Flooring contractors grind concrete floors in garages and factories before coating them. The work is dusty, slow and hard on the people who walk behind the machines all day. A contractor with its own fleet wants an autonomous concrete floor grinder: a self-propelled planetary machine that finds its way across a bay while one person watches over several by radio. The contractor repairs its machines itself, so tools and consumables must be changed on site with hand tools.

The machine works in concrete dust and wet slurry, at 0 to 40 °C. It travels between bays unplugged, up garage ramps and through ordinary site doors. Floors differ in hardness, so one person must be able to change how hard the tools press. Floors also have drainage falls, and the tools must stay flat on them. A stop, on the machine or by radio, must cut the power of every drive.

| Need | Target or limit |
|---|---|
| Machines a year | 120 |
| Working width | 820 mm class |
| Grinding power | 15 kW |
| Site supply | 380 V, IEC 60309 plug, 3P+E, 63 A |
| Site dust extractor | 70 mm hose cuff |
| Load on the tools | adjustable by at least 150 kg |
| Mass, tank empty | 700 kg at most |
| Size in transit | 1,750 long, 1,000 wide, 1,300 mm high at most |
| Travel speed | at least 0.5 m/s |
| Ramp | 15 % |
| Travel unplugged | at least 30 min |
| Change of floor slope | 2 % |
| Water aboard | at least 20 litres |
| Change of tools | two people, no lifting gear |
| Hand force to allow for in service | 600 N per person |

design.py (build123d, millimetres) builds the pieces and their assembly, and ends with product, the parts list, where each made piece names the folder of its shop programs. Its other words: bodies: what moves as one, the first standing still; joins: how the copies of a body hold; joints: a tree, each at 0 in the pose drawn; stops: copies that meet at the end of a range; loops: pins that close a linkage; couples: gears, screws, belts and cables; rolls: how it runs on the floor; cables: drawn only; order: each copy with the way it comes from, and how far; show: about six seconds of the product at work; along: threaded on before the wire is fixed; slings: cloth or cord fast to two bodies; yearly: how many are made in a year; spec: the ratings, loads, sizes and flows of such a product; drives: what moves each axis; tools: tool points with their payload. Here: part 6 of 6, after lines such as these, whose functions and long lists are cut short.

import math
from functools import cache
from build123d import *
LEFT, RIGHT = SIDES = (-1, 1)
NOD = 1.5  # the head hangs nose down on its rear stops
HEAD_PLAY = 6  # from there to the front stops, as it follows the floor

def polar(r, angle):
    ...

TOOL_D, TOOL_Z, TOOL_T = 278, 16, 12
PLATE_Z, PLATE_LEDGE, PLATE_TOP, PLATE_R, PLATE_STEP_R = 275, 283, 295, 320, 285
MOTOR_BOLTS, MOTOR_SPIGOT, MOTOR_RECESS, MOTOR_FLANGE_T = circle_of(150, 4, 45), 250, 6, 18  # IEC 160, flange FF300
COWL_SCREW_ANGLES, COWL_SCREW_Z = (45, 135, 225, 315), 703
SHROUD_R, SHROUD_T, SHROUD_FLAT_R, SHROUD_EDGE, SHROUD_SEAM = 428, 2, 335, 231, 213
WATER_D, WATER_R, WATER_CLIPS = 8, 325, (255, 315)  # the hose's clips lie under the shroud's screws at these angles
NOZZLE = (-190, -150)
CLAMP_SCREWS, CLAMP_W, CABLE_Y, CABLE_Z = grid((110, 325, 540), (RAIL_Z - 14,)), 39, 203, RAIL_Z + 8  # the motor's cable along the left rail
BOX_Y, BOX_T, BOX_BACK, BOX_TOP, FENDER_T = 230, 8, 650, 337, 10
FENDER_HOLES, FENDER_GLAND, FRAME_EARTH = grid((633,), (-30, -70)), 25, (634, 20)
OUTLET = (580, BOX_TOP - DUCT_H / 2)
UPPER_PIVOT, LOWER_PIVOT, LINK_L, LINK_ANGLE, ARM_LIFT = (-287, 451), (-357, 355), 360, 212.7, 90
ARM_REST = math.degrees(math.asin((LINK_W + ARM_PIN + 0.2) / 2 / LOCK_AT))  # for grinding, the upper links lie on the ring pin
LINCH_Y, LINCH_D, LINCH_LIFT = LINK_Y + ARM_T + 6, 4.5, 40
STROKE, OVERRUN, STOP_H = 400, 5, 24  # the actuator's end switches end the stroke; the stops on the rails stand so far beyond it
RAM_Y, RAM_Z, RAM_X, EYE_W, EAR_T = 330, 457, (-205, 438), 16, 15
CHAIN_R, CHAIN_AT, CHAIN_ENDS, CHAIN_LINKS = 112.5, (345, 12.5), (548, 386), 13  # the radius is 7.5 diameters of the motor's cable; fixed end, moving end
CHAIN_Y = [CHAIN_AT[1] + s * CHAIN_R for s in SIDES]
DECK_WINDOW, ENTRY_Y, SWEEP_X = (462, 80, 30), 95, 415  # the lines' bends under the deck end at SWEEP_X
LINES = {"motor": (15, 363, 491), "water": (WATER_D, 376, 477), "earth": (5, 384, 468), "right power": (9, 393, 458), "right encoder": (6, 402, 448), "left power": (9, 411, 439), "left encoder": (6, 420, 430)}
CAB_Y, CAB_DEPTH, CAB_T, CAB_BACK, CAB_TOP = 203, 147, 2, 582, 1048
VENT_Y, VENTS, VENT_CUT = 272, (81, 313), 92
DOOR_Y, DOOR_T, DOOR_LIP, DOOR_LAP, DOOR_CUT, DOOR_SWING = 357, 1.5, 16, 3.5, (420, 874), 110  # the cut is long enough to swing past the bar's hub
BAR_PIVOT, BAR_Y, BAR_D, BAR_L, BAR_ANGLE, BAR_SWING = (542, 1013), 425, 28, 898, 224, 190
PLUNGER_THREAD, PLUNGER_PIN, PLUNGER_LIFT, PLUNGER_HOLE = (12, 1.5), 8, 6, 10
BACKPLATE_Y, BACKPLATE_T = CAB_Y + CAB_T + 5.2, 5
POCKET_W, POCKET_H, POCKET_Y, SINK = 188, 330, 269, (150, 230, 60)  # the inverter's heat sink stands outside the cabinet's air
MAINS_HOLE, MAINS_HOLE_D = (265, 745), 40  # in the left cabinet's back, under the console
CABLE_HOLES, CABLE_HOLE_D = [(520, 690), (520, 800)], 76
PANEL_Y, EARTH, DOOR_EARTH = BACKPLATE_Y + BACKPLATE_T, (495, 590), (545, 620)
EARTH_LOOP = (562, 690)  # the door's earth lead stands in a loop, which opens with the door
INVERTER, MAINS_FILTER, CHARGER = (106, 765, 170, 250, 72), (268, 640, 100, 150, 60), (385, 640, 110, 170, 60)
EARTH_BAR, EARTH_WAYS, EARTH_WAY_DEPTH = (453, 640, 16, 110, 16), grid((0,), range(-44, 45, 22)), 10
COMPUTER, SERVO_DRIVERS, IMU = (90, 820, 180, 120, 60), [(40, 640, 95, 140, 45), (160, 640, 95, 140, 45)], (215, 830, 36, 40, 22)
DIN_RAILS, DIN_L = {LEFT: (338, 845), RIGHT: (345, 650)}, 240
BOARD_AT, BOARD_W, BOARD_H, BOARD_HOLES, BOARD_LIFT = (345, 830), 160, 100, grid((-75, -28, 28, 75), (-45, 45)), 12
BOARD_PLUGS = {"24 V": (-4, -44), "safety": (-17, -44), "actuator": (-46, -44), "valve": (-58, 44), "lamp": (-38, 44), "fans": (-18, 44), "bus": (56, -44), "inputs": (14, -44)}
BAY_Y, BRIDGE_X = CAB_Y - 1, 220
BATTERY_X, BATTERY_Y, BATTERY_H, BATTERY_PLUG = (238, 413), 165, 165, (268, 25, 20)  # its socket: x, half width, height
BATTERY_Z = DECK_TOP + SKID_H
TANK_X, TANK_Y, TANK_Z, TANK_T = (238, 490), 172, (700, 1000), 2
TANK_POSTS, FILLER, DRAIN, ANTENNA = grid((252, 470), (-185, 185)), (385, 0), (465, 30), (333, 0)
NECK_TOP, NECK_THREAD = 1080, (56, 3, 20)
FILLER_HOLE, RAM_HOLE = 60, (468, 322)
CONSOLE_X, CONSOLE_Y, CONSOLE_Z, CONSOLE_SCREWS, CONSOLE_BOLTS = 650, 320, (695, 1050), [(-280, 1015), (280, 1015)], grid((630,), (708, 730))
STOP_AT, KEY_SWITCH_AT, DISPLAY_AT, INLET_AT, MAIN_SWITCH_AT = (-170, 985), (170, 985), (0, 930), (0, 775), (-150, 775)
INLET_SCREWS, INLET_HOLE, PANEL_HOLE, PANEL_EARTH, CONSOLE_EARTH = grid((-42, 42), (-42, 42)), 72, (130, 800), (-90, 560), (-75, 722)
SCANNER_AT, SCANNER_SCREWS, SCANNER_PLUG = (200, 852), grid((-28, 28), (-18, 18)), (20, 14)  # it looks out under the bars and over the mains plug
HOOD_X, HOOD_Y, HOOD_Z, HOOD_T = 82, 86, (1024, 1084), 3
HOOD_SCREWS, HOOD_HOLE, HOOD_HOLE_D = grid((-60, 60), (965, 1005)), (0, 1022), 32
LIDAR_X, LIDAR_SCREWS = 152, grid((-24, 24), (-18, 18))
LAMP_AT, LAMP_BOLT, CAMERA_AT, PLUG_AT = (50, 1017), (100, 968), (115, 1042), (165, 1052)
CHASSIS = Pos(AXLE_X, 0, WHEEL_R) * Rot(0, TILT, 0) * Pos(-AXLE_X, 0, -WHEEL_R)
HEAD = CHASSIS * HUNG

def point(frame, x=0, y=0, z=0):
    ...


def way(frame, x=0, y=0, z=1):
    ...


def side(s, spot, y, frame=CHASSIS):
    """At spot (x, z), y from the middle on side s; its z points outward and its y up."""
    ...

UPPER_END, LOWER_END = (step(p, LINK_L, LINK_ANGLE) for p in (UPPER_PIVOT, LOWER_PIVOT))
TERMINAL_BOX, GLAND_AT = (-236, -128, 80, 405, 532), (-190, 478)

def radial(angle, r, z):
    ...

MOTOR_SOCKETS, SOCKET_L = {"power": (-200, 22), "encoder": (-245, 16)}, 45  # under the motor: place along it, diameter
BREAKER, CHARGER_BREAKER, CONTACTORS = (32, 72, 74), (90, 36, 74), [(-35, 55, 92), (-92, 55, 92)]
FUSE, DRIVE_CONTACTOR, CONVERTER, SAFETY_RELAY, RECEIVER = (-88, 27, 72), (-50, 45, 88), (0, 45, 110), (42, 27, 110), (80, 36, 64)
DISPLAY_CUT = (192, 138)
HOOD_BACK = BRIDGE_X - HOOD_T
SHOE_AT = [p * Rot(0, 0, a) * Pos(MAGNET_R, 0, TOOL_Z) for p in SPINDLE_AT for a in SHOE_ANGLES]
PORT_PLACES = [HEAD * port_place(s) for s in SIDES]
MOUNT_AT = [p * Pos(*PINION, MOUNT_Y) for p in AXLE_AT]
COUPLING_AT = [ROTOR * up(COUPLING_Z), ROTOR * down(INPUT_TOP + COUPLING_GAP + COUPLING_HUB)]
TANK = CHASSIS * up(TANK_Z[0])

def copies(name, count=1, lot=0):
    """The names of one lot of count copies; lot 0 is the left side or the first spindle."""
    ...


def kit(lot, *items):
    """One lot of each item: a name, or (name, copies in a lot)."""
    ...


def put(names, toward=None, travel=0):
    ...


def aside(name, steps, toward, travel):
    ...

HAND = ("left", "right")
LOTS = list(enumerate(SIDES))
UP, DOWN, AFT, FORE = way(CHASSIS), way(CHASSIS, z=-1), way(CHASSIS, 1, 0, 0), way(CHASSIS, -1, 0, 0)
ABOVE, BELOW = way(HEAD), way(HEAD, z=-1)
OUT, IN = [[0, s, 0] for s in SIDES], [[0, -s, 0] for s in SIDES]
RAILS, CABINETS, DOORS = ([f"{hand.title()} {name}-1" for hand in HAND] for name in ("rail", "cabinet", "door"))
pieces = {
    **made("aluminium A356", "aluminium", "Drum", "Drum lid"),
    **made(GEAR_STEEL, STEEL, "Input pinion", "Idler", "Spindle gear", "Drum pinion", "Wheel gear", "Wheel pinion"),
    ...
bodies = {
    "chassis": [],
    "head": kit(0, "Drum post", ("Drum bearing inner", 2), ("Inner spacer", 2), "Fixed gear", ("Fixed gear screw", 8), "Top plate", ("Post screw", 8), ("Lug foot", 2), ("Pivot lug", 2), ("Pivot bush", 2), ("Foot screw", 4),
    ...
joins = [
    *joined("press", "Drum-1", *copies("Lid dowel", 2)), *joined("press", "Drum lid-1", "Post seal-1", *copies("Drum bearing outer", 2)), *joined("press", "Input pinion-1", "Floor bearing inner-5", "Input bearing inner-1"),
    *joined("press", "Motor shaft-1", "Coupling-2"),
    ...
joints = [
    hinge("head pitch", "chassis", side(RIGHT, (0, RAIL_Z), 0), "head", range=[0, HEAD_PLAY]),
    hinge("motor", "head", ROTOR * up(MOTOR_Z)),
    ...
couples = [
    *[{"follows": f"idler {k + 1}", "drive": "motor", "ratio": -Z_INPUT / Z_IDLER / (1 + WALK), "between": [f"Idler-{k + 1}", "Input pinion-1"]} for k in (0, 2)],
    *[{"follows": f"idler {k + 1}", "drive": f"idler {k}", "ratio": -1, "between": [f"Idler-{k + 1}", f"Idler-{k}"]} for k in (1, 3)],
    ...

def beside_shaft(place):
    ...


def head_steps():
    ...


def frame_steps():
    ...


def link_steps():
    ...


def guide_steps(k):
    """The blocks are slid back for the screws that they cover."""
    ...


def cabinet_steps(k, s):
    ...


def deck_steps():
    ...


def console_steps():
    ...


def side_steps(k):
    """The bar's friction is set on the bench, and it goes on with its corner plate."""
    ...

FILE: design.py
# All screws in the head, the wheel drives, the arm and the slide are set with thread locker; keys carry the torque. The wheels' gears are greased.
# The faces of post, top plate, motor ring and motor flange are closed with sealing compound, and the motor has an oil-tight flange. The coupling's upper hub goes warm onto the motor's shaft, on the bench.
order = [
    *head_steps(),
    *aside("frame", frame_steps(), UP, 400),
    *[s for k, _ in LOTS for s in ({"put": kit(k, "Pivot pin"), "path": [[75 * v for v in IN[k]], [130 * v for v in UP]]}, {"put": copies("Pivot screw", 2, k), "path": [[30 * v for v in IN[k]], [130 * v for v in UP]]},
                                   {"put": kit(k, "Hose clip"), "from": way(PORT_PLACES[k], 1, 0, 0), "travel": 50}, {"put": kit(k, "Dust hose"), "in_place": "threaded"})],
    *aside("motor", [put(["Motor stator-1", "Motor shaft-1"]), put("Coupling-2", BELOW, 70), put("Coupling screw-2", beside_shaft(COUPLING_AT[1]), 30)], ABOVE, 330),
    *[{"put": [f"Motor bolt-{k + 1}"], "path": [[52 * v for v in ABOVE], [35 * v for v in way(HEAD, *spot, 0)], [200 * v for v in ABOVE]]} for k, spot in enumerate(MOTOR_BOLTS)],
    *[put(kit(k, "Cowl screw"), way(HEAD * radial(a, 0, 0)), 25) for k, a in enumerate(COWL_SCREW_ANGLES)],
    *aside("arm", link_steps(), FORE, 60), put(copies("Cross screw", 8), FORE, 60),
    *[s for k, _ in LOTS for s in guide_steps(k)],
    put(copies("Slide stop", 4), UP, 70), put(copies("Slide stop screw", 4), UP, 80), put(copies("Saddle", 2), UP, 70), put(copies("Block screw", 16), UP, 45), put(copies("Front bellows", 2) + copies("Rear bellows", 2), UP, 70),
    *[put(copies("Bellows screw", 4, k) + copies("Saddle side screw", 2, k), OUT[k], 50) for k, _ in LOTS],
    put("Drag chain-1", UP, 150), put(copies("Chain screw", 2), IN[0], 40),
    *aside("deck", deck_steps(), UP, 400), {"put": copies("Chain screw", 2, 1), "path": [[90 * v for v in IN[1]], [300 * v for v in AFT]]},
    *[s for k, side_sign in LOTS for s in cabinet_steps(k, side_sign)],
    {"put": ["Floor gland-1"], "path": [[20 * v for v in UP], [60 * v for v in OUT[0]]]}, put(copies("Actuator spacer", 2), OUT[0], 80), put(["Actuator-1", "Actuator rod-1"], OUT[0], 160), put(copies("Actuator screw", 2), OUT[0], 70),
    put(copies("Console spacer", 2), AFT, 20),
    *aside("console", console_steps(), AFT, 90),
    put(copies("Console screw", 2), AFT, 80), *[put(copies("Console bolt", 2, k), OUT[k], 45) for k, _ in LOTS],
    *[s for k, _ in LOTS for s in side_steps(k)],
]


def cable(d, finish, *corners):
    """Through corners in chassis sizes, rounded to 3.5 diameters or to a fourth size; the name of a body holds for the corners after it."""
    body, spots, through = "body", [], []
    for corner in corners:
        if isinstance(corner, str):
            body = corner
        else:
            spots.append((body, Vector(point(HEAD if body == "head" else CHASSIS, *corner[:3])), sum(corner[3:])))
    legs = [b[1] - a[1] for a, b in zip(spots, spots[1:])]
    for k, (body, spot, radius) in enumerate(spots):
        if k in (0, len(legs)):
            through.append([body, list(spot), list(legs[k - (k > 0)].normalized())])
            continue
        a, b = legs[k - 1], legs[k]
        cut = radius or min(max(3.5 * d * math.tan(math.radians(a.get_angle(b) / 2)), d), a.length * (0.9 if k == 1 else 0.49), b.length * (0.9 if k == len(legs) - 1 else 0.49))
        through += [[body, list(spot + leg.normalized() * along), list(leg.normalized())] for leg, along in ((a, -cut), (b, cut))]
    return {"d": d, "finish": finish, "through": through}


def socket(s, unit, number, drop, edge=-1):
    """A socket in the lower (-1) or upper (1) edge of a cased unit, and the corner before it."""
    x, z, w, h, depth = unit
    x, y = x - s * (int(8 - w / 2) + 22 * number + 8), s * ((POCKET_Y if unit == INVERTER else PANEL_Y) + depth - 10.5)
    return [(x, y, z + edge * (h / 2 - 10)), (x, y, z + edge * (h / 2 + drop))]


def terminal(s, unit, length, along=0):
    """The upper (length > 0) or lower terminals of switchgear, and the corner before them."""
    x, y, z, sign = DIN_RAILS[s][0] + unit[0] + along, s * (PANEL_Y + unit[2] - 36), DIN_RAILS[s][1], math.copysign(1, length)
    return [(x, y, z + 43 * sign), (x, y, z + 43 * sign + length)]


def pole(unit, number, length, out=0):
    """One pole's terminal of the mains switchgear; its corner stands out from the backplate, so that the cores pass each other."""
    count = round(unit[1] / 18)
    end, (x, y, z) = terminal(LEFT, unit, length, unit[1] * ((number + 0.5) / count - 0.5))
    return [end, (x, y - out, z)]


def earth_way(number, y):
    """A way of the earth bar, and the corner before it."""
    x, z = EARTH_BAR[0], EARTH_BAR[1] + EARTH_WAYS[number][1]
    return [(x, EARTH_WAY_DEPTH - PANEL_Y - EARTH_BAR[4], z), (x, y, z)]


def board_plug(name, length):
    """A terminal block at the upper or lower edge of the IO board, and the corner before it."""
    x, y = BOARD_PLUGS[name]
    at, sign = (BOARD_AT[0] - x, BACKPLATE_Y + BOARD_LIFT + 6), math.copysign(1, y)
    return [(*at, BOARD_AT[1] + y + 5 * sign), (*at, BOARD_AT[1] + y + (5 + length) * sign)]


def via(hole, dx, dz, *ys):
    """Along y through a cabinet's lower (0) or upper (1) cable hole."""
    return [(CABLE_HOLES[hole][0] + dx, y, CABLE_HOLES[hole][1] + dz) for y in ys]


def from_hood(y, z, dx, dz, depth):
    """From the sensor hood, over the tank and into the right cabinet."""
    lane = 52 + 2 * y
    return [(HOOD_BACK - 22, y, HOOD_HOLE[1] + z), (BRIDGE_X + 28, y, HOOD_HOLE[1] + z), (BRIDGE_X + 80, lane, HOOD_HOLE[1] + z), (CABLE_HOLES[1][0] + dx, lane, HOOD_HOLE[1] + z), *via(1, dx, dz, lane, depth)]


def through_chain(line):
    """Down through the deck's entry, and round the drag chain to its fixed end."""
    (d, z, x), r = LINES[line], CHAIN_R - 1.5
    (near, far), front = (CHAIN_AT[1] + s * r for s in SIDES), CHAIN_AT[0] - r
    return [(x, ENTRY_Y, 540), (x, ENTRY_Y, z, max(x - SWEEP_X, 3.5 * d)), (CHAIN_ENDS[1] + 14, far, z), "chassis", (front, far, z, r - 1), (front, near, z, r - 1), (CHAIN_ENDS[0] + 20, near, z)]


def to_wheel(k, kind):
    """Through the chain and a gland in the fender, down behind the motors, and up into the socket under one."""
    line, (x, y), s = f"{HAND[k]} {kind}", FENDER_HOLES[k], SIDES[k]
    y, high = y + (4.5 if kind == "encoder" else -3), LINES[line][1] + 18
    plug = point(CHASSIS.inverse() * MOUNT_AT[k], 0, -40 - SOCKET_L, MOTOR_SOCKETS[kind][0])
    low = [(x + 8, y, 84), (*plug[:2], 84)] if s == RIGHT else [(x + 8, y, 112), (x - 22, y + 8, 66), (*plug[:2], 66)]
    return [*through_chain(line), (x, y, high), (x, y, BOX_TOP - 15), (x + 8, y, 280), *low, plug]


def from_battery(dx, y):
    """From the battery's plug, under the tank to the rear."""
    x, z = BATTERY_PLUG[0] + dx, BATTERY_Z + BATTERY_H + 12
    return [(x, BATTERY_PLUG[1], z), (x, y, z), (TANK_X[1] - 30, y, z)]


MAINS, SHEATH, RED, BLUE, SIGNAL, EARTH_WIRE = "black rubber", "orange plastic", "red plastic", "blue plastic", "grey plastic", "green plastic"
EARTH_LUG, CABINET_LUG, CONSOLE_LUG = (CAB_BACK - 12, *PANEL_EARTH), (EARTH[0], -CAB_Y - 12, EARTH[1]), (CONSOLE_X - 12, *CONSOLE_EARTH)
CORE = 6.5  # a single core of 10 mm2
HOLE_X, CASE_X, CASE_R = CABLE_HOLES[0][0], CONSOLE_X - 30, INLET_HOLE / 2 - 2

# Rails
#   380 V, 3 phases and earth, 34 A: inlet, main switch, breaker, two contactors in series, filter, inverter, 15 kW motor (4 x 6 mm2).
#   From the 40 A breaker to the inverter each phase is a single core of 10 mm2, good for 44 A in the closed cabinet. The charger (2 A, 0.75 mm2) has a breaker of 6 A of its own.
#   All mains terminals are in the closed cases on the console and in the left cabinet, none under the tank. The inverter's 400 W leave by its heat sink, outside the cabinet.
#   Earth, 10 mm2: inlet, the console's stud, the earth bar on the power plate, and from the bar one conductor each to filter, inverter, charger (2.5 mm2) and the left cabinet's stud.
#   From that stud, 6 mm2: the door, the rear panel and the frame's screw. The motor cable's fourth core and shield join the motor to the inverter's second earth terminal.
#   48 V, 63 A: battery, fuse, drive contactor, two servo drivers of 20 A, 50 A peak (10 mm2). Charger (10 A) and converter have a fuse each; the key switch starts the converter.
#   24 V, 10 A: converter to computer, safety relay, radio receiver, display, lidar, IO board and, by the safety relay's terminals, the scanner.
#   24 V safe, 4 A: from the IO board through a contact of the safety relay and back; it alone feeds the coils and contacts of the actuator's relays.
# Drivers and inputs
#   Each wheel's motor and brake: its servo driver, power cable; its encoder: the same driver, signal cable. The drivers, the inertial sensor and the radio receiver are on the computer's CAN.
#   Actuator: two relays of the IO board, 4 A; its potentiometer: an input there. Lamp, water valve, both fans: the board's low-side switches.
#   Lidar, service plug, camera, display, inverter, IO board: the computer's Ethernet, USB and RS-485.
#   Scanner, stop button and the receiver's stop contacts, in series in both channels: the safety relay, which drops all three contactors and the actuator's supply; the wheels' brakes then fall in.
cables = [
    cable(14, MAINS, (CASE_X, INLET_AT[0] - CASE_R, INLET_AT[1]), (CASE_X, MAIN_SWITCH_AT[0] + CASE_R, MAIN_SWITCH_AT[1])),
    cable(14, MAINS, (CASE_X, MAIN_SWITCH_AT[0] - CASE_R, MAIN_SWITCH_AT[1]), *[(x, -MAINS_HOLE[0], MAINS_HOLE[1] + 5) for x in (CASE_X + 12, HOLE_X - 42)], (HOLE_X - 42, -262, 945), *terminal(LEFT, BREAKER, 57)[::-1]),
    cable(CORE, EARTH_WIRE, (CASE_X, INLET_AT[0], INLET_AT[1] - CASE_R), (CASE_X, INLET_AT[0], CONSOLE_EARTH[1] - 8), CONSOLE_LUG),
    cable(CORE, EARTH_WIRE, CONSOLE_LUG, (CASE_X - 5, -200, CONSOLE_EARTH[1]), *[(x, -MAINS_HOLE[0], MAINS_HOLE[1] - 9) for x in (CASE_X - 5, EARTH_BAR[0])], *earth_way(4, -MAINS_HOLE[0])[::-1]),
    cable(CORE, EARTH_WIRE, *earth_way(3, -275), (EARTH[0], -275, EARTH[1]), CABINET_LUG),
    cable(CORE, EARTH_WIRE, *earth_way(2, -308), (380, -308, 545), *socket(LEFT, INVERTER, 4, 95)[::-1]),
    cable(CORE, EARTH_WIRE, *earth_way(1, -292), (385, -292, 525), *socket(LEFT, MAINS_FILTER, 3, 40)[::-1]),
    cable(4, EARTH_WIRE, *earth_way(0, -278), (EARTH_BAR[0], -278, 512), *socket(LEFT, CHARGER, 1, 43)[::-1]),
    cable(5, EARTH_WIRE, CABINET_LUG, (EARTH_LOOP[0], -260, EARTH[1] + 10), (EARTH_LOOP[0], -260, EARTH_LOOP[1]), "left door",
          *[(DOOR_EARTH[0], 35 - DOOR_Y, z) for z in (EARTH_LOOP[1], DOOR_EARTH[1])], (DOOR_EARTH[0], 12 - DOOR_Y, DOOR_EARTH[1])),
    cable(5, EARTH_WIRE, EARTH_LUG, (EARTH_LUG[0], PANEL_EARTH[0], 640), *via(0, 24, -14, -130, -250), (EARTH[0], -250, EARTH[1]), (EARTH[0], -CAB_Y - 8, EARTH[1])),
    cable(5, EARTH_WIRE, EARTH_LUG, (HOLE_X + 30, -40, 570), (LINES["earth"][2] - 14, 55, 570), *through_chain("earth"), (604, -75, 384), (604, FRAME_EARTH[1], 350), (FRAME_EARTH[0] - 5, FRAME_EARTH[1], 350)),
    *[cable(CORE, MAINS, *pole(BREAKER, n, -44, -5), *pole(CONTACTORS[0], n, -44, 10)[::-1]) for n in range(3)],
    *[cable(CORE, MAINS, *pole(CONTACTORS[0], n, 50, -18), *pole(CONTACTORS[1], n, 50, 18)[::-1]) for n in range(3)],
    *[cable(CORE, MAINS, *pole(CONTACTORS[1], n, -25), *socket(LEFT, MAINS_FILTER, n, 15, 1)[::-1]) for n in range(3)],
    *[cable(CORE, MAINS, *socket(LEFT, MAINS_FILTER, n, 45), *socket(LEFT, INVERTER, n + 1, 120)[::-1]) for n in range(3)],
    *[cable(CORE, MAINS, *pole(BREAKER, n + 1, -44, -18), *pole(CHARGER_BREAKER, n, -44, 18)[::-1]) for n in range(2)],
    cable(6, MAINS, *terminal(LEFT, CHARGER_BREAKER, 26), (DIN_RAILS[LEFT][0] + CHARGER_BREAKER[0], -302, 914), (412, -302, 765), *socket(LEFT, CHARGER, 3, 10, 1)[::-1]),
    cable(15, MAINS, *socket(LEFT, INVERTER, 6, 72), (HOLE_X - 30, -335, 543), *via(0, 0, 8, -300, 45), *through_chain("motor"), (640, CHAIN_Y[0], LINES["motor"][1], 50), (640, -CABLE_Y, CABLE_Z),
          *[(x, -CABLE_Y, CABLE_Z) for x, _ in CLAMP_SCREWS[::-1]], (-60, -CABLE_Y, CABLE_Z), "head", (GLAND_AT[0], -200, GLAND_AT[1]), (GLAND_AT[0], -TERMINAL_BOX[2] - 34, GLAND_AT[1])),
    cable(6, RED, *socket(LEFT, CHARGER, 3, 24), (478, -240, 531), *via(0, -26, -4, -240, 232), (478, 232, 568), *terminal(RIGHT, FUSE, -39, 1)[::-1]),
    cable(6, BLUE, *socket(LEFT, CHARGER, 2, 34), (486, -250, 521), *via(0, 2, -22, -250, 120), *from_battery(15, 120)[::-1]),
    cable(8, RED, *from_battery(-13, 155), *via(0, -20, 8, 160, 250), (470, 250, 730), *terminal(RIGHT, FUSE, 37)[::-1]),
    cable(8, RED, *terminal(RIGHT, FUSE, -30, -6), *terminal(RIGHT, DRIVE_CONTACTOR, -30, 12)[::-1]),
    *[cable(6, RED, *terminal(RIGHT, DRIVE_CONTACTOR, 24 + 30 * k, 12 - 24 * k), (226 - 126 * k, 275, 717 + 30 * k), (226 - 126 * k, 275, 545 - 10 * k), *socket(RIGHT, SERVO_DRIVERS[1 - k], 0, 25 + 10 * k)[::-1]) for k in range(2)],
    *[cable(6, BLUE, *from_battery(9 * k - 3, 143 - 10 * k), *via(0, -18 + 9 * k, -16 - 8 * k, 150, 238 + 8 * k), (480, 238 + 8 * k, 560 - 8 * k), (250, 238 + 8 * k, 520 - 8 * k),
            *socket(RIGHT, SERVO_DRIVERS[1 - k], 1, 50 + 8 * k)[::-1]) for k in range(2)],
    *[cable(LINES[f"{HAND[k]} {kind}"][0], finish, *socket(RIGHT, SERVO_DRIVERS[1 - k], number, drop), (250, depth, 570 - drop), (465, depth, 570 - drop), *via(0, dx, dz, depth, lane), *to_wheel(k, kind))
      for k, kind, finish, number, drop, depth, dx, dz, lane in ((1, "power", SHEATH, 2, 62, 300, 8, -6, 150), (1, "encoder", SIGNAL, 3, 68, 330, 20, -12, 180), (0, "power", SHEATH, 2, 38, 285, -4, 8, 95), (0, "encoder", SIGNAL, 3, 46, 320, 20, 2, 125))],
    cable(4, RED, *terminal(RIGHT, FUSE, -55, 8), *terminal(RIGHT, CONVERTER, -55)[::-1]),
    cable(4, BLUE, *socket(RIGHT, SERVO_DRIVERS[1], 1, 26), *terminal(RIGHT, CONVERTER, -63, -14)[::-1]),
    cable(6, MAINS, *terminal(RIGHT, CONVERTER, 45, 12), *board_plug("24 V", 45)[::-1]),
    cable(5, MAINS, *terminal(RIGHT, CONVERTER, 42, -12), *socket(RIGHT, COMPUTER, 0, 25)[::-1]),
    cable(5, MAINS, *terminal(RIGHT, CONVERTER, -22, 14), *terminal(RIGHT, SAFETY_RELAY, -22, -6)[::-1]),
    cable(5, SIGNAL, *terminal(RIGHT, RECEIVER, -24), *terminal(RIGHT, SAFETY_RELAY, -24, 6)[::-1]),
    cable(5, MAINS, *terminal(RIGHT, CONVERTER, -32, 6), *terminal(RIGHT, RECEIVER, -32, 9)[::-1]),
    cable(4, SIGNAL, *terminal(RIGHT, RECEIVER, 48, -9), *socket(RIGHT, COMPUTER, 6, 14)[::-1]),
    cable(6, RED, *board_plug("safety", 36), *terminal(RIGHT, SAFETY_RELAY, 36, 3)[::-1]),
    cable(4, SIGNAL, *terminal(RIGHT, SAFETY_RELAY, -40), *terminal(RIGHT, DRIVE_CONTACTOR, -40, -10)[::-1]),
    *[cable(4, SIGNAL, *terminal(RIGHT, SAFETY_RELAY, 40 + 6 * k, -4 * k), *via(1, -22 + 6 * k, -14 - 6 * k, 287, -315), (290 + 55 * k, -315, 784 - 6 * k), *terminal(LEFT, CONTACTORS[1 - k], -18 - 6 * k, 27)[::-1]) for k in range(2)],
    cable(4, SIGNAL, *terminal(RIGHT, SAFETY_RELAY, 30, -9), *board_plug("inputs", 28)[::-1]),
    cable(5, SIGNAL, *socket(RIGHT, COMPUTER, 1, 18), *board_plug("bus", 38)[::-1]),
    cable(4, SIGNAL, *socket(RIGHT, IMU, 0, 60), *socket(RIGHT, COMPUTER, 0, 10)[::-1]),
    *[cable(4, SIGNAL, *socket(RIGHT, COMPUTER, 6, 20 + 6 * k), *socket(RIGHT, SERVO_DRIVERS[k], 0, 30 - 6 * k, 1)[::-1]) for k in range(2)],
    cable(5, SIGNAL, *socket(RIGHT, COMPUTER, 2, 16), (200, 335, 744), *via(1, -10, -24, 335, -342), (215, -342, 776), (215, -342, 590), *socket(LEFT, INVERTER, 5, 25)[::-1]),
    cable(6, "light grey plastic", *board_plug("actuator", 30), (470, 250, 750), *via(0, 6, 24, 250, -RAM_HOLE[1]), (RAM_HOLE[0], -RAM_HOLE[1], 600), (RAM_HOLE[0], -RAM_HOLE[1], 455), (RAM_X[1] + 15, -RAM_Y, 405), (RAM_X[1] - 15, -RAM_Y, 405)),
    cable(4, MAINS, *board_plug("valve", 18), (472, 244, 897), (472, 244, 758), *via(0, -8, 26, 235, 85), (HOLE_X - 14, DRAIN[1], 668), (DRAIN[0] + 22, DRAIN[1], 668)),
    cable(4, MAINS, *board_plug("fans", 50), (-20, 300, 930), (-60, 300, 600), (-99, VENT_Y, 588)),
    cable(4, MAINS, *board_plug("fans", 40), (470, 240, 920), *via(1, -20, 20, 240, -235), (480, -235, 965), (200, -290, 965), (-10, -290, 925), (-60, -300, 600), (-99, -VENT_Y, 588)),
    cable(5, MAINS, (LAMP_AT[0] + 54, 0, LAMP_AT[1]), *from_hood(0, -7, -8, 26, 232), (480, 232, 910), *board_plug("lamp", 30)[::-1]),
    cable(6, MAINS, (LIDAR_X + 38, 0, HOOD_Z[1] + 14), (HOOD_BACK - 9, 0, HOOD_Z[1] + 14), (HOOD_BACK - 13, 0, HOOD_Z[1] - 10), (HOOD_BACK - 50, 0, HOOD_HOLE[1] + 25), (HOOD_BACK - 45, 0, HOOD_HOLE[1] + 6), *from_hood(0, 6, 2, 16, 305)[1:], (470, 305, 745), *socket(RIGHT, COMPUTER, 3, 24)[::-1]),
    cable(4, MAINS, (CAMERA_AT[0] + 15, HOOD_Y - 17, CAMERA_AT[1]), (CAMERA_AT[0] + 40, HOOD_Y - 17, CAMERA_AT[1]), (HOOD_BACK - 45, 8, HOOD_HOLE[1]), *from_hood(8, 0, 10, 24, 315)[1:], (470, 315, 752), *socket(RIGHT, COMPUTER, 4, 30)[::-1]),
    cable(5, SIGNAL, (PLUG_AT[0], 16 - HOOD_Y, PLUG_AT[1]), (PLUG_AT[0], -40, PLUG_AT[1]), (HOOD_BACK - 45, -8, HOOD_HOLE[1]), *from_hood(-8, 0, 18, 16, 325)[1:], (470, 325, 738), *socket(RIGHT, COMPUTER, 5, 36)[::-1]),
    cable(3, MAINS, (*ANTENNA, CAB_TOP - 12), (*ANTENNA, 1015), (370, -45, 1015), (HOLE_X + 26, -45, 1015), *via(1, 26, 6, -45, 241), (470, 241, 722), *terminal(RIGHT, RECEIVER, 29)[::-1]),
    *[cable(5, SIGNAL, (CONSOLE_X - 44, y, z), (CAB_BACK + 8, y, z), (CAB_BACK + 16, y * 0.8, z - 40), *[(x, PANEL_HOLE[0] + y / 10, PANEL_HOLE[1] + dz) for x in (CAB_BACK + 30, HOLE_X + dx)], *via(1, dx, dz, depth), (470, depth, 716), *end[::-1])
      for (y, z), dx, dz, depth, end in ((STOP_AT, 24, -8, 280, terminal(RIGHT, SAFETY_RELAY, 23, 7)), (KEY_SWITCH_AT, 14, -18, 295, terminal(RIGHT, CONVERTER, 23)))],
    cable(6, SIGNAL, (CONSOLE_X - 24, 0, DISPLAY_AT[1] - DISPLAY_CUT[1] / 2), (CONSOLE_X - 24, 0, 835), (CONSOLE_X - 24, PANEL_HOLE[0], PANEL_HOLE[1] + 2), *via(1, 8, 2, PANEL_HOLE[0], 340), (470, 340, 728), (200, 300, 728), *socket(RIGHT, COMPUTER, 6, 32)[::-1]),
    cable(5, SIGNAL, (CONSOLE_X - SCANNER_PLUG[1], *SCANNER_AT), (CONSOLE_X - 32, *SCANNER_AT), *[(x, PANEL_HOLE[0], PANEL_HOLE[1] - 28) for x in (CONSOLE_X - 32, HOLE_X + 4)], *via(1, 4, -28, 265), (470, 265, 716),
          *terminal(RIGHT, SAFETY_RELAY, 17, 12)[::-1]),
    # water, from the valve to the nozzle in the top plate
    cable(WATER_D, "black plastic", (*DRAIN, TANK_Z[0] - 62), (*DRAIN, 595), *through_chain("water"), (612, CHAIN_Y[0], LINES["water"][1], 28), (612, -174, LINES["water"][1]), (540, -174, 352), (365, -174, 352),
          "head", (300, -160, 300), *[(*polar(WATER_R + 5, a), PLATE_LEDGE + SHROUD_T + 5) for a in range(WATER_CLIPS[1] + 10, WATER_CLIPS[0] - 11, -20)], (-150, -260, 303),
          (NOZZLE[0] + 50, NOZZLE[1] - 50, PLATE_TOP + 15), (NOZZLE[0] + 14, NOZZLE[1] - 14, PLATE_TOP + 15)),
]

product = {
    "name": "Autonomous concrete floor grinder",
    "yearly": 120,
    "pieces": pieces,
    "bodies": bodies,
    "joins": joins,
    "joints": joints,

    "stops": [
        {"joint": "head pitch", "at": 0, "between": ["Stop screw-3", RAILS[0]]}, {"joint": "head pitch", "at": HEAD_PLAY, "between": ["Stop screw-1", RAILS[0]]},
        *[{"joint": "slide", "at": at, "between": ["Actuator-1", "Actuator rod-1"]} for at in (0, STROKE)],
        {"joint": "arm", "at": 0, "between": ["Lower link-1", "Upper link-1"]}, {"joint": "arm", "at": ARM_LIFT, "between": ["Link tie-2", "Root plate-1"]},
        {"joint": "ring pin", "at": 0, "between": ["Ring pin-1", "Upper link-1"]}, {"joint": "linch pin", "at": 0, "between": ["Linch pin-1", "Ring pin-1"]},
        *[s for k, _ in LOTS for s in ({"joint": f"{HAND[k]} bar", "at": 0, "between": kit(k, "Wing pad", "Wing rest")}, {"joint": f"{HAND[k]} bar", "at": BAR_SWING, "between": kit(k, "Stop cam", "Corner gusset")},
                                       *[{"joint": f"{HAND[k]} bar lock", "at": at, "between": kit(k, "Bar lock pin", "Bar lock")} for at in (0, PLUNGER_LIFT)],
                                       {"joint": f"{HAND[k]} door", "at": DOOR_SWING, "between": kit(2 * k, "Hinge door leaf", "Hinge fixed leaf")})],
    ],
    "loops": [{"between": ["upper links", "castor bracket"], "at": point(side(RIGHT, UPPER_END, 0)), "axis": [0, 1, 0]}],
    "couples": couples,
    # Bellows, drag chain and hoses are fast to two bodies and flex between them; they stop nothing
    "slings": [[name, "chassis", "body"] for name in kit(0, ("Front bellows", 2), ("Rear bellows", 2), "Drag chain")] + [[name, "chassis", "head"] for name in copies("Dust hose", 2)],
    "rolls": {"along": [-1, 0, 0], "wheels": [["left wheel", "Tyre-1"], ["right wheel", "Tyre-2"], ["castor wheel", "Castor tyre-1"]]},
    "tools": [{"on": "Diamond shoe-1", "at": point(SHOE_AT[0], 18, 0, -TOOL_Z), "payload_kg": 0}],
    "drives": [
        {"joint": "motor", "by": ["Motor stator-1", "Motor shaft-1"], "rated": 98, "peak": 147, "speed": 11700},
        *[{"joint": f"{HAND[k]} wheel", "by": kit(k, "Gearmotor", "Gearmotor shaft"), "rated": 129, "peak": 300, "speed": 300, "brake": True} for k, _ in LOTS],
        {"joint": "slide", "by": ["Actuator rod-1", "Actuator-1"], "rated": 3000, "peak": 3000, "speed": 10, "brake": True},
    ],
    "cables": cables,
    "order": order,
    # With body and bars back the tools bear about 300 kg, with both forward 470. The ring pin is never moved while people hold the machine up:
    # the operator drives the tools up a timber wedge of 60, which frees the castor (2 kN, of the wheels' rated 2.1).
    # For the change of tools the supply is unplugged, and two people tip the machine by its locked bars until it lies on its tail feet.
    "show": [{"light": True, "seconds": 0.3}, {"move": {"roll": 400, "left bar lock": PLUNGER_LIFT, "right bar lock": PLUNGER_LIFT}, "seconds": 0.7}, {"move": {"slide": STROKE, "left bar": BAR_SWING, "right bar": BAR_SWING, "linch pin": LINCH_LIFT}, "seconds": 1.2},
             {"move": {"ring pin": 150, "left bar lock": 0, "right bar lock": 0}, "seconds": 0.3}, {"move": {"arm": 50, "head pitch": NOD}, "seconds": 0.6}, {"move": {"ring pin": 0}, "seconds": 0.3}, {"move": {"arm": ARM_REST, "linch pin": 0}, "seconds": 0.3},
             {"move": {"motor": 3600, "slide": 0, "roll": 900}, "seconds": 2.6, "steady": True}],
    "spec": {
        "grams": 620000,
        "volts": 380,
        "watts": 15000,
        "loads": [{"joint": "left bar", "newtons": 600}],  # one person's share in tipping the machine
        "flows": [{"of": "air", "in": point(PORT_PLACES[0], -40), "out": point(side(LEFT, OUTLET, BOX_Y + 140)), "bore": 44},
                  {"of": "water", "in": point(CHASSIS, *FILLER, NECK_TOP - 10), "out": point(TANK, *DRAIN, -58), "bore": 4}],
    },
}
